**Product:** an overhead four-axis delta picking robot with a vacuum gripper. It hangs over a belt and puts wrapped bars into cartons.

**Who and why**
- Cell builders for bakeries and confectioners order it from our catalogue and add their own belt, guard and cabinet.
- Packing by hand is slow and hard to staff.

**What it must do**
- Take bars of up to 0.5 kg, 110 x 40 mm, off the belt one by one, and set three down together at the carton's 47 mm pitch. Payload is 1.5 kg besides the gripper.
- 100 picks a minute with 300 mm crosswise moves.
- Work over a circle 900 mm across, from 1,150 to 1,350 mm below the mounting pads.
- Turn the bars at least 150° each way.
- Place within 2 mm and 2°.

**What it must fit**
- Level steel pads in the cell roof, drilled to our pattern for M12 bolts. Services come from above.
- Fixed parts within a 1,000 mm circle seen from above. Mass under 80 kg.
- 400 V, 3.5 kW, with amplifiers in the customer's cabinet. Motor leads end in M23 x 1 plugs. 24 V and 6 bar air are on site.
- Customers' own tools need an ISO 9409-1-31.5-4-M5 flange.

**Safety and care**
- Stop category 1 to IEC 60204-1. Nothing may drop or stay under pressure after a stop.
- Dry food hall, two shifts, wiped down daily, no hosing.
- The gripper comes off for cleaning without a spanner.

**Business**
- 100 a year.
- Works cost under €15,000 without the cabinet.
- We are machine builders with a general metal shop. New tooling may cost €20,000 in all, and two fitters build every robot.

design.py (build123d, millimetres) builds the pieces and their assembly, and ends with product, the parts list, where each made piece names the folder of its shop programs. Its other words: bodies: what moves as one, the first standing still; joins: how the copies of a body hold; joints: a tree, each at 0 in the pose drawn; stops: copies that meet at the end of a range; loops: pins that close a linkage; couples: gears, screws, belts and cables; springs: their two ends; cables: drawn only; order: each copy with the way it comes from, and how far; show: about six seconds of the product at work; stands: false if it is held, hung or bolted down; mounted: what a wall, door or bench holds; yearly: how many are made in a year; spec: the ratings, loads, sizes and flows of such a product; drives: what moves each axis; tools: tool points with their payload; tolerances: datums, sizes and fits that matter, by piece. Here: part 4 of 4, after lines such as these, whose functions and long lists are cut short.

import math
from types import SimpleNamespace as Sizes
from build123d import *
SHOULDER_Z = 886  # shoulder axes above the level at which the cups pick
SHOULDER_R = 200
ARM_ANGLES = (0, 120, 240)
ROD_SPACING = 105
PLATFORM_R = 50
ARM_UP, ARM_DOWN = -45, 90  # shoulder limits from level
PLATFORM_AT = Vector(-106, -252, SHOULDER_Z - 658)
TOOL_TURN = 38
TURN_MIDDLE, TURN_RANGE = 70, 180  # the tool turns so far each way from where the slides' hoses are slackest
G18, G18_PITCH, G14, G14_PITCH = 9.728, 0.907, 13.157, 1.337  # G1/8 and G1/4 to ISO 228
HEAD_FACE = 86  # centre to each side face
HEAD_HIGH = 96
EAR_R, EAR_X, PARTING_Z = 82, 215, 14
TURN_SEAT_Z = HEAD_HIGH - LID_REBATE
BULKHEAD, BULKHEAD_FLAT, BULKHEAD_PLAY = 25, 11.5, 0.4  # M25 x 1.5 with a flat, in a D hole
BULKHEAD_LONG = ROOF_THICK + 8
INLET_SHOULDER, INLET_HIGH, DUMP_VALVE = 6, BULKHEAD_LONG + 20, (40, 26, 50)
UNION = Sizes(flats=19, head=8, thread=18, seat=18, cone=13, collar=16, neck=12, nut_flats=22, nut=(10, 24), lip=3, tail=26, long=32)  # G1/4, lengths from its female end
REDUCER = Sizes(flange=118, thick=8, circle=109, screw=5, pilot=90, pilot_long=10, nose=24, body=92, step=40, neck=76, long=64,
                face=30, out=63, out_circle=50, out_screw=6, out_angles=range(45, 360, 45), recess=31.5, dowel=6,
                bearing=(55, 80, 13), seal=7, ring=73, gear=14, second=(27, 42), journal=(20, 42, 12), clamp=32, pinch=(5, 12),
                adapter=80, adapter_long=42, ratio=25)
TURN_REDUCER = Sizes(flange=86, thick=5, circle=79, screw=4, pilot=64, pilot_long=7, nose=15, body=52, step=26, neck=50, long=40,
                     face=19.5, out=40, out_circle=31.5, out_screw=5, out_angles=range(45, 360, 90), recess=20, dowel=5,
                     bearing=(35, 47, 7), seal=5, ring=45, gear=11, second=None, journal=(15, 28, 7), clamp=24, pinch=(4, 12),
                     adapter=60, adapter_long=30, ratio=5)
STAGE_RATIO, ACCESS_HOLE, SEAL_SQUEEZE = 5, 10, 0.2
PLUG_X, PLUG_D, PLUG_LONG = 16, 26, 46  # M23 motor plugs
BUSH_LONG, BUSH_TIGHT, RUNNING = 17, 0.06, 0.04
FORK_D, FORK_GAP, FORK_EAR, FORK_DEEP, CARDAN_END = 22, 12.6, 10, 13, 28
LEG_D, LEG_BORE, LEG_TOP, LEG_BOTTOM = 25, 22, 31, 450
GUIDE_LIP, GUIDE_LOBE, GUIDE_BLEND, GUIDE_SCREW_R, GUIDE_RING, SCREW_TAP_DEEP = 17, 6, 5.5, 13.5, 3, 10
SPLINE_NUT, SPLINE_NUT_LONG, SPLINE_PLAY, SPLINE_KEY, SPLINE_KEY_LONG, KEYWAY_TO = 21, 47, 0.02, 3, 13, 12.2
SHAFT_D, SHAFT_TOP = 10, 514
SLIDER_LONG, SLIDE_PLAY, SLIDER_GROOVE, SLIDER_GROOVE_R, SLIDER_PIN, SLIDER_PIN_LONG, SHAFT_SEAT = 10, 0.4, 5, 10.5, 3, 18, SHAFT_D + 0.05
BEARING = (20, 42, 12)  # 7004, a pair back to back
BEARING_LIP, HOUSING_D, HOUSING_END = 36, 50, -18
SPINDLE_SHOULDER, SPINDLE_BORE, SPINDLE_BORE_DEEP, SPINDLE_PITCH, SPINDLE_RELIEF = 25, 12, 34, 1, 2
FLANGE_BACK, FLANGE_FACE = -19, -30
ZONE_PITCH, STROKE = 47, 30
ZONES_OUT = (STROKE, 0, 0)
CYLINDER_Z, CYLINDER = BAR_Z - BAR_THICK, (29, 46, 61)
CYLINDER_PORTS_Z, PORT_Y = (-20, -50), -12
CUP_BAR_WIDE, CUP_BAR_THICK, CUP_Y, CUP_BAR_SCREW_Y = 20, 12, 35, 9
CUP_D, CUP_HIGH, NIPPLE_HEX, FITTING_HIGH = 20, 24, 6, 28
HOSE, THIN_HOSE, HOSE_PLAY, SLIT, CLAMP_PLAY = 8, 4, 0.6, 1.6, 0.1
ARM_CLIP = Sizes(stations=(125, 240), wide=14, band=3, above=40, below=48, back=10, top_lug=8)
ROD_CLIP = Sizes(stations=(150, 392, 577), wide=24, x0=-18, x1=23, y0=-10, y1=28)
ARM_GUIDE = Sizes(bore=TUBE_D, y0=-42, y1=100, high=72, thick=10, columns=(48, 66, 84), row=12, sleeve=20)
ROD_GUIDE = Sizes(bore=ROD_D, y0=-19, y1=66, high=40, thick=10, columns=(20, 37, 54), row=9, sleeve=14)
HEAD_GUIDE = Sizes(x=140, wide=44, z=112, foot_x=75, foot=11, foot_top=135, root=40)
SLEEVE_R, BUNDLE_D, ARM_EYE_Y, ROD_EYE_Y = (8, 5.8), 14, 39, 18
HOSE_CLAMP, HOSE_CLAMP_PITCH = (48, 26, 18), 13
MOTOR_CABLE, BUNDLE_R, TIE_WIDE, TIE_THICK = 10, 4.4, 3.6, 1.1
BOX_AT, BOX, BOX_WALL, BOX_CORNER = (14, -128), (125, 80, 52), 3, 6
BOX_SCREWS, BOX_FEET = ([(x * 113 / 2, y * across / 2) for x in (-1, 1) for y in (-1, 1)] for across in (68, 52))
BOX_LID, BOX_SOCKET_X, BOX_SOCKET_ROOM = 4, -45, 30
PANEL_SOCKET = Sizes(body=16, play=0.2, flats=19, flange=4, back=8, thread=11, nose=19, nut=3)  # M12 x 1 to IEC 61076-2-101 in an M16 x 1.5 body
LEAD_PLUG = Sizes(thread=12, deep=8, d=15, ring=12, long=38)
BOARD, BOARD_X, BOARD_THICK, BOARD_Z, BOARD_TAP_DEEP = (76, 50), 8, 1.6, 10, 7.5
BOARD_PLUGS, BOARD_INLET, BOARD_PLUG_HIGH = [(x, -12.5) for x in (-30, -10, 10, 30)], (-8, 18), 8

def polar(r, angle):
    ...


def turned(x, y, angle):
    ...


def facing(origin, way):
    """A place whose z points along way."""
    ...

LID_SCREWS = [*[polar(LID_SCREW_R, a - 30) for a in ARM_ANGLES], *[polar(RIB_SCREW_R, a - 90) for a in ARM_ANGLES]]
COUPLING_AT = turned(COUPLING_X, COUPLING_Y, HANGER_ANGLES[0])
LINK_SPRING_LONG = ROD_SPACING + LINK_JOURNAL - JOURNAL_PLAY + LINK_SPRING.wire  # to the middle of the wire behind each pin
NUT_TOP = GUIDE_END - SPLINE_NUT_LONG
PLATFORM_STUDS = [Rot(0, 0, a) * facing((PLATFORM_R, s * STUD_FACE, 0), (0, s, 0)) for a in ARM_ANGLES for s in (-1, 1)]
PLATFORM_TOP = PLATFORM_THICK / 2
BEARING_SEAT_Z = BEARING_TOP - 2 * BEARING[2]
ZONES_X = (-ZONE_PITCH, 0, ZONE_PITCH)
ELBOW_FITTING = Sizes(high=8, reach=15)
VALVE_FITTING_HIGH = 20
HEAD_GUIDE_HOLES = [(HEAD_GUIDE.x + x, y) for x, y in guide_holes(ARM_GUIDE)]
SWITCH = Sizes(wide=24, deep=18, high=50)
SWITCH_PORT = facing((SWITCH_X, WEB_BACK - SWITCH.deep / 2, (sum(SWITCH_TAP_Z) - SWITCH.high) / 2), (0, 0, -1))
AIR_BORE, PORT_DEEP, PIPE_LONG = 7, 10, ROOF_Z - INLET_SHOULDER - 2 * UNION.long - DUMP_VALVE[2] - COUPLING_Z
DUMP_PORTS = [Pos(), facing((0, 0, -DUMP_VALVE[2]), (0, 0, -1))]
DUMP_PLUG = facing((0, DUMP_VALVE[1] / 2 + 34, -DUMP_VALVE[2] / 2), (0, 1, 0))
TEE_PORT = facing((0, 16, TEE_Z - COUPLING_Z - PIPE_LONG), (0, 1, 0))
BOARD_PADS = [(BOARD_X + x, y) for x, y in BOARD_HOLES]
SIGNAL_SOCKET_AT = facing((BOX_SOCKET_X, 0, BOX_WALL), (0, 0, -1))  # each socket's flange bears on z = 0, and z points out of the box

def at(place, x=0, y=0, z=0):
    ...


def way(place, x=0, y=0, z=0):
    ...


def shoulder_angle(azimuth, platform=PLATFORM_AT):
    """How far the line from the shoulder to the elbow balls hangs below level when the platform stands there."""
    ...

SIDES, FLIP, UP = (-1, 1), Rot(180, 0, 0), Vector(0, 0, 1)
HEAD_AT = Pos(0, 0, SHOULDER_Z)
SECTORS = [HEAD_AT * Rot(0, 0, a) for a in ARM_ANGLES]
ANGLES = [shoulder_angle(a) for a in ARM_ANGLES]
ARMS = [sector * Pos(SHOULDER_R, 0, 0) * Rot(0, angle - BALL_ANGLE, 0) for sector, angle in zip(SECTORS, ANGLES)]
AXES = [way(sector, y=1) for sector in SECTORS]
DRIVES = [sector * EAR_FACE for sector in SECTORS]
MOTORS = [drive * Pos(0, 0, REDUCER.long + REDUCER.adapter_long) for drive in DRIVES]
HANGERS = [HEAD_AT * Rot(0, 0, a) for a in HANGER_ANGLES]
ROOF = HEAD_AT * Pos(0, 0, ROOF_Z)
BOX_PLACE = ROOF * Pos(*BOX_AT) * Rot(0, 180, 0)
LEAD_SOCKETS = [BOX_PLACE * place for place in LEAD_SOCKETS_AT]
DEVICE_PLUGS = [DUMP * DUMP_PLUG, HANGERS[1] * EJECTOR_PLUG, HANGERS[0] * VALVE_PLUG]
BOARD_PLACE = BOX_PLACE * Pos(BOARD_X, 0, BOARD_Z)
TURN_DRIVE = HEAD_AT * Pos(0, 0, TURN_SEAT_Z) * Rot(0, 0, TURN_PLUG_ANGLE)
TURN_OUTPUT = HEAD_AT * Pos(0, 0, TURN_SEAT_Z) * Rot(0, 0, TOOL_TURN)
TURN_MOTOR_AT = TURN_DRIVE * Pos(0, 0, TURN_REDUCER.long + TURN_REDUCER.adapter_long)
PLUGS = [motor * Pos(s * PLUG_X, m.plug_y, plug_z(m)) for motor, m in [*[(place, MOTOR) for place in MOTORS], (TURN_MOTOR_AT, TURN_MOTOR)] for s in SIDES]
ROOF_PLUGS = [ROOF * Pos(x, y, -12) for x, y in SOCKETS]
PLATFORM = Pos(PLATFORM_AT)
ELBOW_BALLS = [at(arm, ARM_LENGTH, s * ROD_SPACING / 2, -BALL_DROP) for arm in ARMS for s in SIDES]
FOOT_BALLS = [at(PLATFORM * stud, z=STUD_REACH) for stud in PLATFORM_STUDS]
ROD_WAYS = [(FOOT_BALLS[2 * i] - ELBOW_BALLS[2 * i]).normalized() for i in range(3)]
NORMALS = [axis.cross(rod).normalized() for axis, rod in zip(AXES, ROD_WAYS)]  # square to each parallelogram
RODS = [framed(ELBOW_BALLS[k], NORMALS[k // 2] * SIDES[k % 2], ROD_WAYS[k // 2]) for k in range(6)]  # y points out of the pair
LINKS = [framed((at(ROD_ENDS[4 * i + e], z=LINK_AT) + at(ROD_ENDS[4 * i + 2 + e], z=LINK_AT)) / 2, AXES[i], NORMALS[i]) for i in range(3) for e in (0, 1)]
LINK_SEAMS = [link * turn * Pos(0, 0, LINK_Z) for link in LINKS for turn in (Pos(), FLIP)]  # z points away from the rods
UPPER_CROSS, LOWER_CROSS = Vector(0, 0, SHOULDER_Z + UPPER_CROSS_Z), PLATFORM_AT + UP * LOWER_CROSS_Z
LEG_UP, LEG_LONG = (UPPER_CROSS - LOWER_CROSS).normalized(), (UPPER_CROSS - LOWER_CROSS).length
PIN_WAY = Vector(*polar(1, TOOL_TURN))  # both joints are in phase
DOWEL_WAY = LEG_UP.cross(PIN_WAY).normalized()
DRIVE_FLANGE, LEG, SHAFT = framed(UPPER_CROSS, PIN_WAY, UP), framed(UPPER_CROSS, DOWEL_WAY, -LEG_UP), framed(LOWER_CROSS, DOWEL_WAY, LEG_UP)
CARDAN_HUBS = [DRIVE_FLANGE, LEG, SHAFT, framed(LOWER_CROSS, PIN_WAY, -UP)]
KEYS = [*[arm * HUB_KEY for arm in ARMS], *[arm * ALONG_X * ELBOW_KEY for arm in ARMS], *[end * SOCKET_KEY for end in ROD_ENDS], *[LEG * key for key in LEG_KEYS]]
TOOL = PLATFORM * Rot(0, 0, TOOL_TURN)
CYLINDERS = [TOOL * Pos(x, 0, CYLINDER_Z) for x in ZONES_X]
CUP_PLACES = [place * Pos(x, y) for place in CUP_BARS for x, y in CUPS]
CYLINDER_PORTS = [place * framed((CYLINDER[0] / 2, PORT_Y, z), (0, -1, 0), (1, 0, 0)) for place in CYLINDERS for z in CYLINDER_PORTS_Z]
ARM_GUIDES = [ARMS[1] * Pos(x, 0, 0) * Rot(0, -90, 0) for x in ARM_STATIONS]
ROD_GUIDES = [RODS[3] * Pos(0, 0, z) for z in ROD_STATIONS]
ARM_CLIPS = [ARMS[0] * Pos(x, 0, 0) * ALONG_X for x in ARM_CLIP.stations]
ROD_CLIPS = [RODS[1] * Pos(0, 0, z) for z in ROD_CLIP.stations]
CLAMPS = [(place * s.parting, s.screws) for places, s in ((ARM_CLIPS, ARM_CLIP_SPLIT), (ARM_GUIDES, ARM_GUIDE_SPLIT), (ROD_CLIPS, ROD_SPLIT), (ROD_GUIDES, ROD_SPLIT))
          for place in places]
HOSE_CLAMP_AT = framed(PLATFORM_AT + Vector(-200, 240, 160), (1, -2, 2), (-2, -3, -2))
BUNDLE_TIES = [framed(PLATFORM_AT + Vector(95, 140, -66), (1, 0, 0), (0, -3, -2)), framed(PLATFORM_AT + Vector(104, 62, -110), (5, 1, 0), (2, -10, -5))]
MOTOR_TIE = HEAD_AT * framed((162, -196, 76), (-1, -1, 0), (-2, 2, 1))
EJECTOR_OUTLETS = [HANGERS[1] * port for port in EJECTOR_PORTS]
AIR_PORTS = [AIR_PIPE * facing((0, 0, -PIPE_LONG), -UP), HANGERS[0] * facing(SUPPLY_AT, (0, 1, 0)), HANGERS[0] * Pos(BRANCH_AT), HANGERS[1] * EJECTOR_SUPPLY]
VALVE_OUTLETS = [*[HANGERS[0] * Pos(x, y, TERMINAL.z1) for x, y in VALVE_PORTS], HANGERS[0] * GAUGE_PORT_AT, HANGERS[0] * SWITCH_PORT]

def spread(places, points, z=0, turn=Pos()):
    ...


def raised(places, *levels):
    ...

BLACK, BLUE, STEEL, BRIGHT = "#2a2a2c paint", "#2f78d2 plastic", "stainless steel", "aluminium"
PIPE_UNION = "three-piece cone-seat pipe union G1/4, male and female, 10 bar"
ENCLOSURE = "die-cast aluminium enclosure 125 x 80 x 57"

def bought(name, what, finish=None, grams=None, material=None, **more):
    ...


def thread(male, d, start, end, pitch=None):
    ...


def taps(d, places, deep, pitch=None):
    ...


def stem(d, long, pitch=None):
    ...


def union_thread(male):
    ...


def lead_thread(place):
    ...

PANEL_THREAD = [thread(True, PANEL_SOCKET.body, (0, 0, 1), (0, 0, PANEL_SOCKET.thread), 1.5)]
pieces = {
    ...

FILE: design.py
    **bought("Air inlet", "bulkhead quick coupling nipple, G1/4, 10 bar", STEEL, 100, "stainless steel 304",
             threads=[thread(True, BULKHEAD, (0, 0, 2), (0, 0, BULKHEAD_LONG), 1.5), thread(True, G14, (0, 0, -INLET_SHOULDER), (0, 0, 1 - INLET_SHOULDER - PORT_DEEP), G14_PITCH)]),
    **bought("Dump valve", "3/2 soft-start and exhaust solenoid valve G1/4, normally closed, 24 V 2 W, with silencer", BLACK, 190, "aluminium",
             threads=taps(G14, DUMP_PORTS, PORT_DEEP, G14_PITCH) + lead_thread(DUMP_PLUG)),
    **bought("Union body", PIPE_UNION, STEEL, 25, "stainless steel 316", threads=[*taps(G14, [Pos()], PORT_DEEP, G14_PITCH), union_thread(True)]),
    **bought("Union tail", PIPE_UNION, STEEL, 27, "stainless steel 316", threads=[thread(True, G14, (0, 0, -UNION.long), (0, 0, 1 - UNION.long - PORT_DEEP), G14_PITCH)]),
    **bought("Union nut", PIPE_UNION, STEEL, 21, "stainless steel 316", threads=[union_thread(False)]),
    **bought("Air pipe", "pipe nipple G1/4 with tee and union G1/8, 10 bar", STEEL, 170, "stainless steel 304",
             threads=[thread(True, G14, (0, 0, 0), (0, 0, PORT_DEEP - 1), G14_PITCH), *taps(G18, [facing((0, 0, -PIPE_LONG), -UP)], 8, G18_PITCH), *taps(G18, [TEE_PORT], 7, G18_PITCH)]),
    **bought("Test nipple", "self-sealing pressure test nipple G1/8", "brass", 22, "brass", threads=stem(G18, 5.5, G18_PITCH)),
    **bought("Signal socket", "rear-mounting M12 panel socket, 17 poles, 30 V 1.5 A, with seal, and pigtail with JST PH plug", "nickel", 24, "brass", threads=PANEL_THREAD),
    **bought("Lead socket", "rear-mounting M12 panel socket, 12 poles, 30 V 1.5 A, with seal, and pigtail with JST PH plug", "nickel", 20, "brass",
             threads=PANEL_THREAD + taps(LEAD_PLUG.thread, [Pos(0, 0, PANEL_SOCKET.thread)], LEAD_PLUG.deep + 1, 1)),
    **bought("Panel nut", "lock nut M16 x 1.5", "nickel", 3, "brass", threads=[thread(False, PANEL_SOCKET.body, (0, 0, 0), (0, 0, PANEL_SOCKET.nut), 1.5)]),
    **bought("Lead plug", "keyed M12 plug, 12 pins, 30 V 1.5 A, moulded on its lead", "grey plastic", 14, "brass", threads=stem(LEAD_PLUG.thread, LEAD_PLUG.deep, 1)),
    **bought("Lead coupler", "keyed M12 plug, 12 sleeves, 30 V 1.5 A, moulded on its lead", "grey plastic", 14, "brass", threads=taps(LEAD_PLUG.thread, [Pos()], LEAD_PLUG.deep, 1)),
    **bought("Junction box", "body of a " + ENCLOSURE + ", drilled by its supplier", "light grey paint", 300, "aluminium",
             threads=taps(4, spread([Pos()], BOX_SCREWS, BOX[2]), SCREW_TAP_DEEP) + taps(3, spread([Pos()], BOARD_PADS, BOARD_Z), BOARD_TAP_DEEP)),
    **bought("Box lid", "lid of a " + ENCLOSURE, "light grey paint", 105, "aluminium"),
    **bought("Box gasket", "foam seal of a " + ENCLOSURE, "black foam", 1, "foam"),
    # Screws, nuts and pins are stainless, the screws of class A4-80.
    **{name: {"bought": size, "finish": STEEL} for name, size in {
        "Lid screw": "ISO10642 M4x16", "Hanger nut": "ISO4032 M12", "Earth stud": "ISO4762 M6x30", "Earth nut": "ISO4032 M6", "Earth washer": "ISO7089 M6",
        "Shaft clamp screw": "ISO4762 M5x12", "Turn shaft clamp screw": "ISO4762 M4x12", "Box screw": "ISO4762 M4x20", "Clamp screw": "TAPPING 2.9x13",
        "Board screw": "ISO4762 M3x8", "Box lid screw": "ISO4762 M4x12", "Elbow pin": "ISO2338 4x24", "Flange dowel": "ISO2338 5x10",
        "Key pin": "ISO2338 3x6", "Tool dowel": "ISO2338 4x16", "Guide washer": "ISO7089 M5", "Hood washer": "ISO7089 M5", "Roof washer": "ISO7089 M12"}.items()},
    **{name: {"bought": size + ", thread lock", "finish": STEEL} for name, size in {
        "Hanger bolt": "ISO4762 M12x30", "Reducer screw": "ISO4762 M5x20", "Motor screw": "ISO4762 M5x20", "Turn drive screw": "ISO4762 M4x16", "Hub screw": "ISO4762 M6x20",
        "Yoke screw": "ISO10642 M5x12", "Guide screw": "ISO7380 M3x10", "Retainer screw": "ISO7380 M3x10", "Tool screw": "ISO10642 M5x45",
        "Cylinder screw": "ISO4762 M4x16", "Cup bar screw": "ISO4762 M4x20", "Cardan clamp screw": "ISO4762 M5x16", "Valve screw": "ISO4762 M5x20",
        "Roof bolt": "ISO4762 M12x40", "Hood screw": "ISO4762 M5x30"}.items()},
}


# ================================================================ bodies and joints
def one(i, *names):
    """The copy number i + 1 of each piece."""
    return [f"{name}-{i + 1}" for name in names]


def batch(name, count, i=0):
    """The i-th set of so many copies."""
    return [f"{name}-{i * count + k + 1}" for k in range(count)]


def numbers(name, *which):
    return [f"{name}-{k}" for k in which]


ARM, ROTOR, STAGE, ZONE = ([f"{name} {k}" for k in (1, 2, 3)] for name in ("arm", "rotor", "stage", "zone"))
ROD = [f"rod {k}{side}" for k in (1, 2, 3) for side in "ab"]
LINK = [f"{end} links {k}" for k in (1, 2, 3) for end in ("elbow", "platform")]
HOLDERS = [*batch("Arm hose clip", 2), *batch("Arm hose guide", 2), *batch("Rod hose clip", 3), *batch("Rod hose guide", 2)]  # in the order of CLAMPS
CAPS = [copy.replace("-", " cap-") for copy in HOLDERS]
FIRST_SCREW = [sum(len(screws) for _, screws in CLAMPS[:k]) + 1 for k in range(len(CLAMPS) + 1)]
HOLDER_SCREWS = [numbers("Clamp screw", *range(first, after)) for first, after in zip(FIRST_SCREW, FIRST_SCREW[1:])]
ON_ARM, ON_ROD = [(0, 1), (2, 3), ()], [(), (4, 5, 6), (), (7, 8), (), ()]
ARM_KEYS, ROD_KEYS, LEG_KEY_PINS = [numbers("Key pin", i + 1, i + 4) for i in range(3)], [batch("Key pin", 2, k + 3) for k in range(6)], batch("Key pin", 2, 9)  # in the order of KEYS
ROTOR_PARTS = ("Motor rotor", "Brake disc", "Encoder disc", "Front bearing inner", "Rear bearing inner")
MOTOR_PARTS = ("Motor housing", "Motor end shield", "Encoder cover", "Motor stator", "Motor brake", "Motor encoder", "Front bearing outer", "Rear bearing outer")
INPUT_PARTS = ("Reducer input", "Input bearing inner")
CARDAN_PARTS = ("Cardan hub", "Cardan key", "Cardan clamp screw")
STUBS = one(0, "Drive flange", "Leg plug", "Shaft", "Spindle")  # in the order of CARDAN_HUBS
CASE_PARTS = ("Reducer case", "Reducer adapter", "Reducer seal", "Reducer output", "Input bearing outer")


def holders(which):
    return [copy for k in which for copy in (HOLDERS[k], CAPS[k], *HOLDER_SCREWS[k])]


def turn_parts(*names):
    return [f"Turn {name[0].lower()}{name[1:]}-1" for name in names]


bodies = {
    "frame": ["Head-1"],
    **{ARM[i]: [*one(i, "Hub", "Hub dowel", "Hub cap", "Cap O-ring", "Arm tube", "Elbow", "Crosspiece", "Elbow pin", "Reducer output"), *batch("Hub screw", 7, i),
                *batch("Ball stud", 2, i), *batch("Output bearing inner", 2, i), *ARM_KEYS[i], *holders(ON_ARM[i])] for i in range(3)},
    **{ROTOR[i]: one(i, *ROTOR_PARTS, *INPUT_PARTS, "Shaft clamp screw") for i in range(3)},
    **{STAGE[i]: one(i, "Reducer first stage") for i in range(3)},
    **{ROD[k]: [*one(k, "Rod tube"), *batch("Socket", 2, k), *batch("Socket liner", 2, k), *batch("Link bush", 2, k), *ROD_KEYS[k], *holders(ON_ROD[k]),
                *["Hose clamp-1"] * (k == 3)] for k in range(6)},  # the clamp hangs on the hoses alone, and only roughly follows this rod
    **{LINK[k]: [*batch("Link pin", 2, k), *batch("Link shell", 4, k), *batch("Link spring", 2, k), *batch("Link screw", 4, k)] for k in range(6)},
    "platform": ["Platform-1", *batch("Ball stud", 6, 1), *batch("Spindle bearing outer", 2), "Bearing retainer-1", *batch("Retainer screw", 3),
                 *batch("Hose tie", 2)],  # the ties hang on the hoses alone, and only roughly follow the platform
    "turn rotor": turn_parts(*ROTOR_PARTS, *INPUT_PARTS, "Shaft clamp screw"),
    "drive yoke": [*one(0, "Drive flange", "Turn reducer output", "Yoke dowel", *CARDAN_PARTS), *batch("Turn output bearing inner", 2), *batch("Yoke screw", 4)],
    "upper cross": one(0, "Cross"),
    "leg": [*one(0, "Leg tube", "Leg plug", "Leg guide", "Spline nut", "Spline key", "Guide ring"), *one(1, *CARDAN_PARTS), *batch("Guide screw", 3), *LEG_KEY_PINS],
    "shaft": [*one(0, "Shaft", "Slider", "Slider pin"), *one(2, *CARDAN_PARTS)],
    "lower cross": one(1, "Cross"),
    "tool": [*one(0, "Spindle", "Lock nut", "Tool spacer", "Tool plate", "Tool bar"), *one(3, *CARDAN_PARTS), *batch("Flange dowel", 2), *batch("Spindle bearing inner", 2),
             *batch("Tool screw", 4), *batch("Tool dowel", 2), *batch("Wing knob", 2), *batch("Cylinder body", 3), *batch("Cylinder screw", 6), *batch("Elbow fitting", 6)],
    **{ZONE[i]: [*one(i, "Cylinder piston", "Cup bar", "Saddle"), *[copy for name in ("Cup bar screw", "Cup nipple", "Suction cup", "Hose fitting") for copy in batch(name, 2, i)]]
       for i in range(3)},
}

joins = [
    *[[*one(i, a, b), how] for i in range(3) for a, b, how in (
        ("Arm tube", "Hub", "glue"), ("Elbow", "Arm tube", "glue"), ("Crosspiece", "Elbow", "glue"), ("Elbow pin", "Crosspiece", "press"),
        ("Cap O-ring", "Hub", "press"), ("Cap O-ring", "Hub cap", "press"),
        ("Hub dowel", "Hub", "press"), ("Reducer input", "Motor rotor", "clamp"), ("Access plug", "Reducer adapter", "press"))],
    ["Turn reducer input-1", "Turn motor rotor-1", "clamp"], ["Access plug-4", "Turn reducer adapter-1", "press"],
    *[[f"Socket-{k + 1}", f"Rod tube-{k // 2 + 1}", "glue"] for k in range(12)],
    *[[*one(k, name, "Socket"), "press"] for k in range(12) for name in ("Socket liner", "Link bush")],
    # All tubes are bonded in jigs that set their length; the key pins clock their ends.
    *[[pin, copy, "press"] for i in range(3) for pin, copy in zip(ARM_KEYS[i], one(i, "Hub", "Elbow"))],
    *[[pin, copy, "press"] for k in range(6) for pin, copy in zip(ROD_KEYS[k], batch("Socket", 2, k))],
    *[join for pin, copy in zip(LEG_KEY_PINS, one(0, "Leg plug", "Leg guide")) for join in ([pin, copy, "press"], ["Leg tube-1", copy, "glue"])],
    ["Spline nut-1", "Leg guide-1", "glue"],  # retaining compound, so that the key has no play
    *[[*one(k, name), stub, how] for k, stub in enumerate(STUBS) for name, how in (("Cardan hub", "clamp"), ("Cardan key", "press"))], ["Slider pin-1", "Shaft-1", "press"],
    *[[gusset, hanger, "weld"] for gusset, hanger in zip(batch("Gusset", 3), [*batch("Hanger", 2), "Plain hanger-1"])],  # TIG fillets on both sides
    *[[*batch("Link shell", 2, k), "press"] for k in range(12)],
    *[[copy, f"Arm tube-{i + 1}", "clamp"] for i in range(3) for n in ON_ARM[i] for copy in (HOLDERS[n], CAPS[n])],
    *[[copy, f"Rod tube-{k + 1}", "clamp"] for k in range(6) for n in ON_ROD[k] for copy in (HOLDERS[n], CAPS[n])],
    ["Yoke dowel-1", "Drive flange-1", "press"], *[[copy, "Tool spacer-1", "press"] for copy in batch("Flange dowel", 2)],
    *[[copy, "Tool bar-1", "press"] for copy in batch("Tool dowel", 2)],
    *[[*one(k, "Suction cup", "Cup nipple"), "press"] for k in range(6)],  # stretched over the nipple's barb
]


def joint(name, kind, on, moves, where, axis, **more):
    return {"name": name, "type": kind, "on": on, "moves": moves, "at": list(where), "axis": list(axis), **more}


SHOULDER = [f"shoulder {k}" for k in (1, 2, 3)]
SLIDE = [f"cup slide {k}" for k in (1, 2, 3)]
LEG_RANGE = [LEG_TOP + SHAFT_TOP - LEG_LONG, LEG_BOTTOM - SLIDER_LONG + SHAFT_TOP - LEG_LONG]
# The controller also keeps the platform 560 to 810 below the shoulders and within 500 of the centre line (550 at mid-height); outside
# this zone the ball joints, the telescope or the leg meet their ends before a shoulder does
joints = [
    *[joint(SHOULDER[i], "hinge", "frame", ARM[i], ARMS[i].position, AXES[i], range=[round(ARM_UP - ANGLES[i], 1), round(ARM_DOWN - ANGLES[i], 1)]) for i in range(3)],
    *[joint(f"motor {i + 1}", "hinge", "frame", ROTOR[i], MOTORS[i].position, AXES[i]) for i in range(3)],
    *[joint(f"first stage {i + 1}", "hinge", "frame", STAGE[i], at(DRIVES[i], z=REDUCER.second[0]), AXES[i]) for i in range(3)],
    *[joint(f"elbow {ROD[k][4:]}", "ball", ARM[k // 2], ROD[k], ELBOW_BALLS[k], ROD_WAYS[k // 2]) for k in range(6)],
    joint("wrist", "ball", ROD[0], "platform", FOOT_BALLS[0], ROD_WAYS[0]),
    *[joint(f"pivot of {LINK[k]}", "hinge", ROD[k // 2 * 2], LINK[k], at(LINKS[k], x=-ROD_SPACING / 2), NORMALS[k // 2]) for k in range(6)],
    joint("turn", "hinge", "frame", "drive yoke", TURN_OUTPUT.position, UP, range=[TURN_MIDDLE + s * TURN_RANGE - TOOL_TURN for s in SIDES]),
    joint("turn motor", "hinge", "frame", "turn rotor", TURN_MOTOR_AT.position, UP),
    joint("upper pin", "hinge", "drive yoke", "upper cross", UPPER_CROSS, PIN_WAY),
    joint("upper dowel", "hinge", "upper cross", "leg", UPPER_CROSS, DOWEL_WAY),
    joint("telescope", "slide", "leg", "shaft", at(LEG, z=NUT_TOP + SPLINE_NUT_LONG / 2), -LEG_UP, range=LEG_RANGE),
    joint("lower dowel", "hinge", "shaft", "lower cross", LOWER_CROSS, DOWEL_WAY),
    joint("spindle", "hinge", "platform", "tool", PLATFORM_AT, UP),
    *[joint(SLIDE[i], "slide", "tool", ZONE[i], at(CYLINDERS[i], z=-CYLINDER[2]), -UP, range=[-ZONES_OUT[i], STROKE - ZONES_OUT[i]]) for i in range(3)],
]
loops = [
    # All twelve sockets are open half shells that only the link springs hold on their balls
    # A blow from the side knocks a rod off; a blow along the rods is met by the drives' torque limit.
    *[{"type": "ball", "between": [ROD[k], "platform"], "at": list(FOOT_BALLS[k]), "axis": list(UP)} for k in range(1, 6)],
    *[{"between": [LINK[k], ROD[k // 2 * 2 + 1]], "at": list(at(LINKS[k], ROD_SPACING / 2, 0, s * BUSH_LONG / 3)), "axis": list(NORMALS[k // 2])} for k in range(6) for s in SIDES],
    *[{"between": ["lower cross", "tool"], "at": list(LOWER_CROSS + PIN_WAY * s * (FORK_D + FORK_GAP) / 4), "axis": list(PIN_WAY)} for s in SIDES],
]
couples = [
    *[{"follows": f"first stage {i + 1}", "drive": SHOULDER[i], "ratio": STAGE_RATIO, "between": one(i, "Reducer first stage", "Reducer output"), "unit": True} for i in range(3)],
    *[{"follows": f"motor {i + 1}", "drive": f"first stage {i + 1}", "ratio": REDUCER.ratio / STAGE_RATIO, "between": one(i, "Reducer input", "Reducer first stage"), "unit": True}
      for i in range(3)],
    {"follows": "turn motor", "drive": "turn", "ratio": TURN_REDUCER.ratio, "between": ["Turn reducer input-1", "Turn reducer output-1"], "unit": True},
]
drives = [
    *[{"joint": SHOULDER[i], "by": one(i, "Motor stator", "Motor rotor"), "rated": 55, "peak": 150, "speed": 1000, "brake": True} for i in range(3)],
    {"joint": "turn", "by": ["Turn motor stator-1", "Turn motor rotor-1"], "rated": 2.5, "peak": 5, "speed": 2400, "brake": True},
    *[{"joint": SLIDE[i], "by": one(i, "Cylinder body", "Cylinder piston"), "rated": 90, "peak": 90, "speed": 400} for i in range(3)],
]
springs = [{"copy": f"Link spring-{k + 1}", **{end: [LINK[k // 2], list(at(seam, s * LINK_SPRING_LONG / 2))] for end, s in zip(("from", "to"), SIDES)}}
           for k, seam in enumerate(LINK_SEAMS)]
stops = [
    {"joint": "telescope", "at": LEG_RANGE[0], "between": ["Slider-1", "Leg plug-1"]},
    {"joint": "telescope", "at": LEG_RANGE[1], "between": ["Slider-1", "Leg guide-1"]},
    *[{"joint": SLIDE[i], "at": end - ZONES_OUT[i], "between": one(i, "Cylinder piston", "Cylinder body")} for i in range(3) for end in (0, STROKE)],
]


# ================================================================ cables and hoses
# 400 V drive rails: one amplifier an axis in the cell's cabinet, 10 A peak a shoulder and 4 A for the turn axis. An orange 4 x 1 + 2 x 0.5 mm2
#   cable with power plugs takes each motor's phases and earth, and its 24 V brake (0.6 A a shoulder, 0.3 A the turn axis), from its roof socket to its left socket.
# 12 V encoder rails, 0.1 A each, from the same amplifiers: a second orange cable with signal plugs, which also carries the PTC, to each motor's right socket.
# Stop, category 1 to IEC 60204-1: the button on the guard opens the cabinet's safety relay. The amplifiers brake all four axes along their path, and 0.2 s later
#   the relay's delayed contacts take the torque off, drop the four brakes and cut the dump valve's 24 V 0.1 A. That valve shuts the air off and vents slides and
#   ejectors, and fills them slowly at the next start. A second valve on the same contacts, in the cell's air supply, vents the inlet. The valve rail stays on, so that no slide valve springs over.
# Power cut or drive fault: the spring-applied brakes fall in 10 ms. The turn brake's 6 N m is more than the drive brakes with, so the tool overruns its
#   range by 24 degrees at most, and the hoses have slack for 30.
# Brake release: with the torque off, a hold-to-run button for each axis in the cabinet feeds its brake, for zeroing or to free a jam.
# Earth: the cell's earth wire goes between the nuts of the stud on the roof plate; masked faces, bare bolts and threads bond hangers and head to it.
# 24 V valve rail, 1 A, from the cabinet through the signal socket to the valve board, which fuses it and drives three slide valves, three suction valves and three
#   blow-off valves; grey leads go to the dump valve, the ejector terminal with its vacuum switches, the valve terminal and the pressure switch.
#   The leads are bought with their M12 plugs on. The dump valve takes pin 12, which is wired in its own socket only, so no swapped lead can feed it past the stop.
# Air, 6 bar: inlet, dump valve, valve terminal, ejector terminal. Six 4 mm hoses go down arm 1 to the cylinders, six 8 mm hoses down arm 2 to the cups.
# The slides have no sensors: their throttles set the stroke to 0.1 s, and the controller waits that long.
ORANGE, GREY, HOSE_BLUE = "#d9863f rubber", "#8d9299 rubber", "#1f66d0 plastic"


def lead(d, finish, *stations):
    """Stations are (body, point) or (body, point, direction); without a direction the lead runs on smoothly."""
    points, through = [station[1] for station in stations], []
    for k, (body, point, *given) in enumerate(stations):
        heading = given[0] if given else ((point - points[k - 1]).normalized() + (points[k + 1] - point).normalized()).normalized()
        through.append([body, [round(v, 2) for v in point], [round(v, 3) for v in heading]])
    return {"d": d, "finish": finish, "through": through}


def along(body, place, x=0, y=0, z=0, sign=1):
    """A station that runs along the place's z."""
    return body, at(place, x, y, z), way(place, z=sign)


def on_head(*points, place=HEAD_AT):
    return [("frame", at(place, *point)) for point in points]


MOTOR_CABLE_WAYS = [
    [(130, -168, 114), (108, -134, 190)], [(139, -162, 114), (124, -126, 190)],
    [(95, 262, 68), (66, 218, 98), (58, 164, 185)], [(80, 292, 68), (48, 256, 98), (40, 204, 185)],
    [(-262, -52, 66), (-190, -42, 68), (-130, 8, 110), (-125, 30, 200)], [(-275, -82, 66), (-205, -72, 66), (-152, -32, 104), (-142, -8, 200)],
    [(11, 67, 131), (36, 82, 119), (61, 97, 131), (72, 104, 175)], [(42, 55, 132), (70, 62, 120), (98, 69, 132), (110, 72, 175)],
]
TIED = [[along("frame", MOTOR_TIE, s * (MOTOR_CABLE / 2 + 0.05))] for s in (1, -1)] + [[]] * 6
motor_cables = [lead(MOTOR_CABLE, ORANGE, along("frame", plug, z=-PLUG_LONG, sign=-1), *tie, *on_head(*route), along("frame", socket, z=-PLUG_LONG))
                for plug, tie, route, socket in zip(PLUGS, TIED, MOTOR_CABLE_WAYS, ROOF_PLUGS)]

SIGNAL_WAYS = [[(44, -235, 290), (22, -236, 276)],
               [(27, -250, 286), (30, -252, 254), (36, -206, 234), (44, -116, 226), (49, -78, 198), (52, -70, 162), (47, -67, 145), (33, -64, 138), (19, -61, 145), (14, -58, 164),
                (10, -56, 192), (-10, -51, 208), (-50, -30, 206)],
               [(2, -250, 284), (5, -250, 250), (22, -204, 222), (54, -150, 200), (60, -124, 169)],
               [(-30, -236, 300), (-68, -246, 303), (-124, -216, 296), (-128, -166, 256)]]
SIGNAL_ENDS = [*raised(DEVICE_PLUGS, LEAD_PLUG.long), HANGERS[0] * Pos(SWITCH_PORT.position + UP * SWITCH.high)]
signal_leads = [lead(5, GREY, along("frame", socket, z=PANEL_SOCKET.thread + LEAD_PLUG.long), *on_head(*route), along("frame", end, sign=-1))
                for socket, route, end in zip(LEAD_SOCKETS, SIGNAL_WAYS, SIGNAL_ENDS)]
PIGTAIL_D = (2, 3, 2.5, 2.5)  # bundles of 2, 11, 4 and 3 wires
pigtails = [*[lead(d, GREY, along("frame", socket, z=-PANEL_SOCKET.back, sign=-1), along("frame", BOARD_PLACE, *plug, BOARD_THICK + BOARD_PLUG_HIGH, -1))
              for d, socket, plug in zip(PIGTAIL_D, LEAD_SOCKETS, BOARD_PLUGS)],
            lead(4, GREY, along("frame", BOX_PLACE * SIGNAL_SOCKET_AT, z=-PANEL_SOCKET.back, sign=-1), *on_head((BOX_SOCKET_X + 24, 10, 40), place=BOX_PLACE),
                 along("frame", BOARD_PLACE, *BOARD_INLET, BOARD_THICK + BOARD_PLUG_HIGH, -1))]

air_hoses = [
    lead(HOSE, HOSE_BLUE, along("frame", AIR_PORTS[0], z=FITTING_HIGH), *on_head((-88, -168, 84), (-60, -145, 50), (-10, -122, 39), (42, -112, 57), (55, -112, 93), (43, -107, 116)),
         along("frame", AIR_PORTS[1], z=FITTING_HIGH, sign=-1)),
    lead(HOSE, HOSE_BLUE, along("frame", AIR_PORTS[2], z=FITTING_HIGH), *on_head((-26, -54, 240), (-34, -32, 280), (-58, 10, 298), (-78, 82, 298)),
         along("frame", AIR_PORTS[3], z=FITTING_HIGH, sign=-1)),
    lead(THIN_HOSE, HOSE_BLUE, along("frame", VALVE_OUTLETS[6], z=VALVE_FITTING_HIGH), *on_head((158, -48, 136), (173, -51, 121), (190, -43, 113), (201, -33, 118), place=HANGERS[0]),
         along("frame", VALVE_OUTLETS[7], z=VALVE_FITTING_HIGH, sign=-1)),
]

# The vacuum hoses cross the shoulder beside the hub's cap, near its axis; from -45 to 90 degrees they bend to no less than 37 mm radius and touch nothing
SHOULDER_LOOPS = [[(135, 14), (16, -35)], [(162, 24), (26, -7)]]  # x and z of the lower and the upper row: on the head, then on the arm
CUP_HOSE_LOOPS = [  # from the hose clamp to each cup, measured from the platform, with slack for the tool's whole turn and its overrun
    [(-228, 80, 132), (-145, -105, 89), (-71, -190, 34), (-28, -142, -52)], [(-252, 170, 113), (-265, 20, 73), (-188, -50, 21), (-103, -35, -53)],
    [(-220, 98, 124), (-134, -85, 84), (-45, -175, 49), (12, -115, -38)], [(-249, 182, 104), (-255, 32, 59), (-160, -15, 0), (-60, 40, -40)],
    [(-212, 112, 118), (-122, -80, 73), (-20, -170, 45), (45, -100, -26)], [(-240, 196, 97), (-240, 50, 52), (-147, 15, 11), (-21, 72, -39)],
]


def vacuum_hose(k):
    zone, side = divmod(k, 2)
    row, column = -SIDES[side], 2 - zone
    arm_hole, rod_hole = (-row * ARM_GUIDE.row, ARM_GUIDE.columns[column]), (row * ROD_GUIDE.row, ROD_GUIDE.columns[column])
    clamp_hole = (row * HOSE_CLAMP_PITCH / 2, (column - 1) * HOSE_CLAMP_PITCH)
    port, loop = 3 * side + column, [PLATFORM_AT + Vector(point) for point in CUP_HOSE_LOOPS[k]]
    (x0, z0), (x1, z1) = SHOULDER_LOOPS[side]
    return lead(HOSE, HOSE_BLUE, along("frame", EJECTOR_OUTLETS[port], z=FITTING_HIGH),
                *[along("frame", HANGERS[1], *HEAD_GUIDE_HOLES[port], HEAD_GUIDE.z + z, -1) for z in (ARM_GUIDE.thick / 2, -ARM_GUIDE.thick / 2 - ARM_GUIDE.sleeve)],
                ("frame", at(SECTORS[1], x0, arm_hole[1], z0)), (ARM[1], at(ARMS[1], x1, arm_hole[1], z1)),
                *[along(ARM[1], guide, *arm_hole, z, -1) for guide in ARM_GUIDES for z in (ARM_GUIDE.sleeve + ARM_GUIDE.thick / 2, -ARM_GUIDE.thick / 2)],
                (ARM[1], at(ARMS[1], 370 - 8 * row, arm_hole[1] + 50, -12 - 11 * row)),  # slack for the elbow
                *[along(ROD[3], guide, *rod_hole, z) for guide in ROD_GUIDES for z in (-ROD_GUIDE.thick / 2, ROD_GUIDE.sleeve + ROD_GUIDE.thick / 2)],
                *[along(ROD[3], HOSE_CLAMP_AT, *clamp_hole, s * HOSE_CLAMP[2] / 2) for s in SIDES],
                (ROD[3], loop[0]), ("platform", loop[1]), ("platform", loop[2]), ("tool", loop[3]), along(ZONE[zone], CUP_PLACES[k], z=FITTING_HIGH, sign=-1))


def cylinder_hose(k):
    u, v = polar(BUNDLE_R, 72 * k) if k else (0, 0)  # its place in the bundle: five round one
    port, zone = CYLINDER_PORTS[k], k // 2
    mouth = at(port, ELBOW_FITTING.reach, 0, ELBOW_FITTING.high)
    return lead(THIN_HOSE, HOSE_BLUE, along("frame", VALVE_OUTLETS[k], z=VALVE_FITTING_HIGH),
                *on_head((-12 + u, -88 + v, 248), (38 + u, -52, 248 + v), (54 + u, -6 + v, 190), (72 + u, 22 + v, 125), (128, 52 + u, 78 + v), (215, 60 + u, 10 + v)),
                *[along(ARM[0], clip, -v, ARM_EYE_Y + u, s * ARM_CLIP.wide / 2) for clip in ARM_CLIPS for s in SIDES],
                (ARM[0], at(ARMS[0], 362 + v, 72 + u, -12)), (ROD[1], at(RODS[1], -22 - v, ROD_EYE_Y + 8 + u, 62)),
                *[along(ROD[1], clip, -v, ROD_EYE_Y + u, s * ROD_CLIP.wide / 2) for clip in ROD_CLIPS for s in SIDES],
                (ROD[1], at(PLATFORM, 107 + v, 160 + u, 72)), ("platform", at(PLATFORM, 80 + v, 210 + u, -10)),  # slack for the turn
                *[along("platform", tie, v, -u, s * TIE_WIDE / 2) for tie in BUNDLE_TIES for s in SIDES],
                ("tool", at(TOOL, 106 + v, -44, -119 - u)), ("tool", at(TOOL, min(ZONES_X[zone] + 46, 82), -48 - 3 * (2 - zone), CYLINDER_Z + CYLINDER_PORTS_Z[k % 2] + 5 * SIDES[k % 2])),
                ("tool", mouth, way(port, x=-1)))


cables = [*motor_cables, *signal_leads, *pigtails, *air_hoses, *[vacuum_hose(k) for k in range(6)], *[cylinder_hose(k) for k in range(6)]]


# ================================================================ order of assembly
def put(copies, side=None, travel=None):
    copies = [copies] if isinstance(copies, str) else list(copies)
    return {"put": copies, "from": [round(v, 5) for v in side], "travel": travel} if side else {"put": copies}


def group(name, *steps):
    return {"group": name, "steps": list(steps)}


def shoulder_steps(i):
    out = -AXES[i]
    return [put([*one(i, *CASE_PARTS, *INPUT_PARTS, "Reducer first stage"), *batch("Output bearing outer", 2, i), *batch("Output bearing inner", 2, i)], out, 40),
            put(batch("Reducer screw", 8, i), out, 125),
            put(one(i, *MOTOR_PARTS, *ROTOR_PARTS, "Rating plate"), out, 40),
            put(batch("Motor screw", 4, i), out, 190), put(one(i, "Shaft clamp screw"), UP, 50), put(one(i, "Access plug"), UP, 10),
            put(one(i, "Motor plug", "Encoder plug"), AXES[i], 12)]


def holder_steps(which):
    sides = {k: way(CLAMPS[k][0], z=1) for k in which}
    return [step for k, side in sides.items() for step in (put(HOLDERS[k], -side, 70), put(CAPS[k], side, 40), put(HOLDER_SCREWS[k], side, 50))]


def keyed(copy, pin):
    """The piece with its key pin pressed in."""
    return group("keyed " + copy, put(copy), put(pin, way(KEYS[int(pin.split("-")[1]) - 1], z=1), 8))


def arm_steps(i):
    out, side, name = way(ARMS[i], x=1), AXES[i], f"upper arm {i + 1}"
    hub, elbow = one(i, "Hub", "Elbow")
    return [keyed(elbow, ARM_KEYS[i][1]),
            group(name, put(hub), put(one(i, "Hub dowel"), -side, 8), put(ARM_KEYS[i][0], way(ARMS[i], z=1), 8), put(one(i, "Arm tube"), out, 35), put("@keyed " + elbow, out, 35),
                  put(one(i, "Crosspiece"), side, 65), put(one(i, "Elbow pin"), out, 30),
                  *[put(stud, side * s, 20) for stud, s in zip(batch("Ball stud", 2, i), SIDES)], *holder_steps(ON_ARM[i])),
            put("@" + name, side, 20), put(batch("Hub screw", 7, i), side, 110),
            group(f"cap {i + 1}", put(one(i, "Hub cap")), put(one(i, "Cap O-ring"), -side, 8)), put(f"@cap {i + 1}", side, 15)]


def rod_steps(k):
    down, out, name = way(RODS[k], z=1), way(RODS[k], y=1), "forearm " + ROD[k]
    return [*[keyed(socket, pin) for socket, pin in zip(batch("Socket", 2, k), ROD_KEYS[k])],
            group(name, put(one(k, "Rod tube")), *[put("@keyed " + socket, down * s, 30) for socket, s in zip(batch("Socket", 2, k), SIDES)],
                  put(batch("Socket liner", 2, k), -out, 15), put(batch("Link bush", 2, k), NORMALS[k // 2], 20), *holder_steps(ON_ROD[k])),
            put("@" + name, out, 12)]


def link_steps(k):
    """On each side of the pins: a shell, the spring, which is hooked on with a spring hook, the other shell, and two screws."""
    steps, inward = [put(batch("Link pin", 2, k), -NORMALS[k // 2], 60)], -ROD_WAYS[k // 2] * SIDES[k % 2]
    for n in (2 * k, 2 * k + 1):
        (inner, outer), out = batch("Link shell", 2, n), way(LINK_SEAMS[n], z=1)
        spring = {"put": one(n, "Link spring"), "path": [list(out * 8), list(inward * 80)]}  # it comes along the rods, and down over the pins
        steps += [put(inner, out, 12), spring, put(outer, out, 8), put(batch("Link screw", 2, n), out, 10)]
    return steps


def zone_steps(i):
    name = f"gripper {i + 1}"
    return [group(name, put(one(i, "Cylinder body", "Cylinder piston")), put(batch("Elbow fitting", 2, i), PIN_WAY, 10),
                  put(one(i, "Cup bar"), -UP, 10), put(one(i, "Saddle"), -UP, 10), put(batch("Cup bar screw", 2, i), -UP, 30),
                  put(batch("Hose fitting", 2, i), UP, 10), put(batch("Cup nipple", 2, i), -UP, 10), put(batch("Suction cup", 2, i), -UP, 10)),
            put("@" + name, -UP, 10), put(batch("Cylinder screw", 2, i), UP, 25)]


def cardan_key(k):
    return put(one(k, "Cardan key"), way(CARDAN_HUBS[k], x=1), 25)


def cardan_screw(k):
    return put(one(k, "Cardan clamp screw"), way(CARDAN_HUBS[k], x=1), 35)


WEB_SIDES = [way(hanger, y=1) for hanger in HANGERS]
BOX_SIDE, UNION_PARTS = way(LEAD_SOCKETS[0], z=1), ("Union body", "Union tail", "Union nut")
order = [
    put("Head-1"), put("Head gasket-1", UP, 10), put("Head lid-1", UP, 10), put(batch("Lid screw", len(LID_SCREWS)), UP, 20),
    *[step for i in range(3) for step in shoulder_steps(i)],

    # The fourth leg is built and clamped to its reducer on the bench, and is lowered through the head with it.
    group("spline", put(one(0, "Shaft", "Spline nut")), put("Spline key-1", DOWEL_WAY, 5)), keyed("Leg plug-1", LEG_KEY_PINS[0]),
    group("fourth leg", put("Leg guide-1"), put(LEG_KEY_PINS[1], DOWEL_WAY, 8), put("@spline", -LEG_UP, 330), put("Guide ring-1", -LEG_UP, 210), put(batch("Guide screw", 3), -LEG_UP, 14),
          put("Slider-1", LEG_UP, 15), put("Slider pin-1", way(SHAFT, y=1), 24), put("Leg tube-1", LEG_UP, 275), put("@keyed Leg plug-1", LEG_UP, 30),
          cardan_key(1), cardan_key(2), put([*batch("Cardan hub", 2, 1), "Cross-2"], -LEG_UP, 20), cardan_screw(2)),
    group("yoke", put("Drive flange-1"), put("Yoke dowel-1", UP, 8), cardan_key(0)),
    group("turn drive", put([*turn_parts(*CASE_PARTS, *INPUT_PARTS), *batch("Turn output bearing outer", 2), *batch("Turn output bearing inner", 2)]),
          put("@yoke", -UP, 10), put(batch("Yoke screw", 4), -UP, 20),
          put([*batch("Cardan hub", 2), "Cross-1"], -UP, 20), cardan_screw(0), put("@fourth leg", -LEG_UP, 20), cardan_screw(1)),
    {"put": ["@turn drive"], "path": [[0, 0, 45], list(LEG_UP * 820)]},
    put(batch("Turn drive screw", 8), UP, 85), put(turn_parts(*MOTOR_PARTS, *ROTOR_PARTS, "Rating plate"), UP, 30), put(batch("Turn drive screw", 4, 2), UP, 160),
    put("Turn shaft clamp screw-1", way(TURN_DRIVE, y=1), 40), put("Access plug-4", way(TURN_DRIVE, y=1), 10),

    group("valves", put("Valve terminal-1"), put(batch("Valve fitting", 6), UP, 10), put("Valve fitting-7", -WEB_SIDES[0], 10),
          put("Hose fitting-14", WEB_SIDES[0], 10), put("Hose fitting-15", UP, 10)),
    group("ejectors", put("Ejector terminal-1"), put(batch("Hose fitting", 6, 1), -UP, 10), put("Hose fitting-16", UP, 10)),
    group("switch", put("Pressure switch-1"), put("Valve fitting-8", -UP, 10)),
    group("front hanger", put("Hanger-1"), put("Gusset-1", -WEB_SIDES[0], 70), put("@valves", WEB_SIDES[0], 25), put(batch("Valve screw", 4), WEB_SIDES[0], 55)),
    group("rear hanger", put("Hanger-2"), put("Gusset-2", -WEB_SIDES[1], 70), put("@ejectors", WEB_SIDES[1], 10), put(batch("Valve screw", 4, 1), WEB_SIDES[1], 55),
          put("Head hose guide-1", WEB_SIDES[1], 10), put(batch("Guide washer", 2), WEB_SIDES[1], 110), put(batch("Valve screw", 2, 4), WEB_SIDES[1], 125)),
    group("right hanger", put("Plain hanger-1"), put("Gusset-3", -WEB_SIDES[2], 70)),
    *[{"put": [name], "path": [[0, 0, 5], list(way(hanger, x=1) * 250)]} for name, hanger in zip(("@front hanger", "@rear hanger", "@right hanger"), HANGERS)],
    *[{"put": batch("Hanger bolt", 2, i), "path": [[0, 0, 40], list(side * -60)]} for i, side in enumerate(WEB_SIDES)], put(one(3, "Motor plug", "Encoder plug"), -UP, 12),
    put("@switch", -WEB_SIDES[0], 45), put("Switch hood-1", -WEB_SIDES[0], 45), put(batch("Hood washer", 2), -WEB_SIDES[0], 20), put(batch("Hood screw", 2), -WEB_SIDES[0], 45),
    # The sockets' pigtails are plugged onto the board before the lid goes on.
    group("box", put("Junction box-1"), put("Valve board-1", -UP, 50), put(batch("Board screw", 4), -UP, 55),
          put("Signal socket-1", -UP, 70), put("Panel nut-5", UP, 20), {"put": batch("Lead socket", 4), "path": [list(BOX_SIDE * -14), [0, 0, -30]]}, put(batch("Panel nut", 4), BOX_SIDE, 12)),
    # All pipe threads are screwed home first; then coil and tee are turned away from the hanger's web, and the two union nuts are drawn tight.
    group("roof", put("Roof plate-1"), put([*batch("Roof socket", 4), *batch("Encoder socket", 4), "Air inlet-1"], -UP, 45), put(batch("Socket nut", 9), UP, 35),
          put(one(0, *UNION_PARTS), -UP, 12), put("Dump valve-1", -UP, 12), put(one(1, *UNION_PARTS), -UP, 12), put("Air pipe-1", -UP, 12),
          put("Test nipple-1", WEB_SIDES[0], 10), put("Hose fitting-13", -UP, 10),
          put("@box", -UP, 30), put(batch("Box screw", 4), -UP, 70), put("Box gasket-1", -UP, 10), put("Box lid-1", -UP, 10), put(batch("Box lid screw", 4), -UP, 20),
          put("Earth stud-1", -UP, 30), put("Earth nut-1", UP, 20), put("Earth washer-1", UP, 15), put("Earth nut-2", UP, 15)),
    put("@roof", UP, 230), put(batch("Roof washer", 9), UP, 10), put(batch("Roof bolt", 9), UP, 45),
    *[{"put": batch("Hanger nut", 3, i), "path": [[0, 0, -18], list(side * -60)]} for i, side in enumerate(WEB_SIDES)],
    *[put(one(k, "Motor plug", "Encoder plug"), -UP, 60) for k in range(4, 8)],
    put(batch("Lead plug", 4), BOX_SIDE, 12), *[put(one(k, "Lead coupler"), way(DEVICE_PLUGS[k], z=1), 12) for k in (0, 2)],
    {"put": ["Lead coupler-2"], "path": [list(way(DEVICE_PLUGS[1], z=1) * 12), list(WEB_SIDES[1] * 150)]},

    *[step for i in range(3) for step in arm_steps(i)],
    group("platform", put("Platform-1"), *[put(one(k, "Spindle bearing outer", "Spindle bearing inner"), UP, 28) for k in (0, 1)], put("Bearing retainer-1", UP, 10),
          put(batch("Retainer screw", 3), UP, 12), put("Spindle-1", -UP, 55), put("Lock nut-1", UP, 25), cardan_key(3),
          *[put(stud, way(place, z=1), 15) for stud, place in zip(batch("Ball stud", 6, 1), PLATFORM_STUDS)]),
    put("@platform", -UP, 20), cardan_screw(3),
    *[step for i in range(3) for step in (*rod_steps(2 * i), *rod_steps(2 * i + 1), *link_steps(2 * i), *link_steps(2 * i + 1))],

    group("spacer", put("Tool spacer-1"), put("Flange dowel-1", UP, 12), put("Flange dowel-2", -UP, 12)), put("@spacer", -UP, 12), put("Tool plate-1", -UP, 10), put(batch("Tool screw", 4), -UP, 60),
    group("vacuum tool", put("Tool bar-1"), put(batch("Tool dowel", 2), UP, 15), *[step for i in range(3) for step in zone_steps(i)]),
    put("@vacuum tool", -UP, 12), put(batch("Wing knob", 2), UP, 16),
    put("Hose clamp-1", way(HOSE_CLAMP_AT, z=1), 30),  # threaded onto the hoses before they are plugged in
    {"put": [*batch("Hose tie", 2), "Motor cable tie-1"], "in_place": "tied"},
]


def pick(x, y, z, turn, *out):
    """The joint values that put the platform at x, y and z below the shoulders, with the tool turned and its slides so far out."""
    target = Vector(x, y, SHOULDER_Z - z)
    return {**{name: round(shoulder_angle(azimuth, target) - drawn, 1) for name, azimuth, drawn in zip(SHOULDER, ARM_ANGLES, ANGLES)},
            "turn": turn, **{name: now - drawn for name, now, drawn in zip(SLIDE, out, ZONES_OUT)}}


show = [{"move": pick(*pose), "seconds": seconds} for *pose, seconds in [
    (-70, -250, 600, 10, 0, 0, 0, 0.4), (70, -240, 658, 25, 0, STROKE, 0, 0.5), (150, -200, 605, 0, 0, 0, 0, 0.4), (250, -230, 658, -20, 0, 0, STROKE, 0.5),
    (200, -160, 605, -20, 0, 0, 0, 0.4), (150, 330, 600, -90, 0, 0, 0, 0.9), (150, 330, 658, -90, STROKE, STROKE, STROKE, 0.4), (120, 300, 600, -90, 0, 0, 0, 0.4),
    (-400, 60, 600, 100, 0, 0, 0, 0.9), (-400, 60, 658, 100, 0, STROKE, 0, 0.4), (-300, -60, 610, 60, 0, 0, 0, 0.4), (-106, -252, 658, 0, STROKE, 0, 0, 0.6)]]

flows = [
    {"of": "air", "bar": 6, "in": list(at(ROOF, *COUPLING_AT, INLET_HIGH - 2)), "out": list(at(AIR_PORTS[0], z=FITTING_HIGH - 2)), "bore": 4},
    # The cups work 0.75 bar under the air round them, not over it
    *[{"of": "air", "bar": 0.75, "in": list(at(cup, z=2 - CUP_BAR_THICK - NIPPLE_HEX - CUP_HIGH)), "out": list(at(cup, z=FITTING_HIGH - 2)), "bore": 4} for cup in CUP_PLACES[::2]],
]
tolerances = {
    "Head": {"general": "ISO 2768-mK", "datums": [[*turned(EAR_X - 35, 20 - HEAD_FACE, 0), HEAD_HIGH], [TURN_REDUCER.pilot / 2, 0, TURN_SEAT_Z - 5]],
             "features": [{"at": [*turned(SHOULDER_R, 5 - HEAD_FACE, a), 0], "size": "H7", "position": 0.05, "ra": 1.6} for a in ARM_ANGLES]},
    # The matched bearings are clamped, not pressed, so that the fits add nothing to their preload: H6 in the housing, js5 on the ground journal.
    "Platform": {"general": "ISO 2768-fH", "datums": [[PLATFORM_R, 0, PLATFORM_TOP], [BEARING[1] / 2, 0, 0]],
                 "features": [{"at": [0, 0, 0], "size": [0, 0.016], "ra": 0.8}, {"at": [BEARING_LIP / 2 + 1, 0, BEARING_SEAT_Z], "place": 0.05}]},
    "Spindle": {"general": "ISO 2768-fH", "datums": [[SPINDLE_SHOULDER / 2 - 1, 0, BEARING_SEAT_Z], [BEARING[0] / 2, 0, -5]],
                "features": [{"at": [BEARING[0] / 2, 0, -5], "size": [-0.0045, 0.0045], "ra": 0.4}]},
}

product = {
    "name": "Overhead delta picking robot",
    "yearly": 100,
    "pieces": pieces,
    "bodies": bodies,
    "joins": joins,
    "joints": joints,
    "loops": loops,
    "couples": couples,
    "stops": stops,
    "springs": springs,
    "drives": drives,
    "tools": [{"on": "Spindle-1", "at": list(at(TOOL, z=FLANGE_FACE)), "payload_kg": 1.5}],  # besides the tool as drawn, which weighs 1.6 kg; it hangs on the cups
    "cables": cables,
    "order": order,
    "show": show,
    "stands": False,
    "mounted": ["Roof plate-1"],
    "spec": {"grams": 68000, "volts": 400, "watts": 3500, "flows": flows},
    "tolerances": tolerances,
}
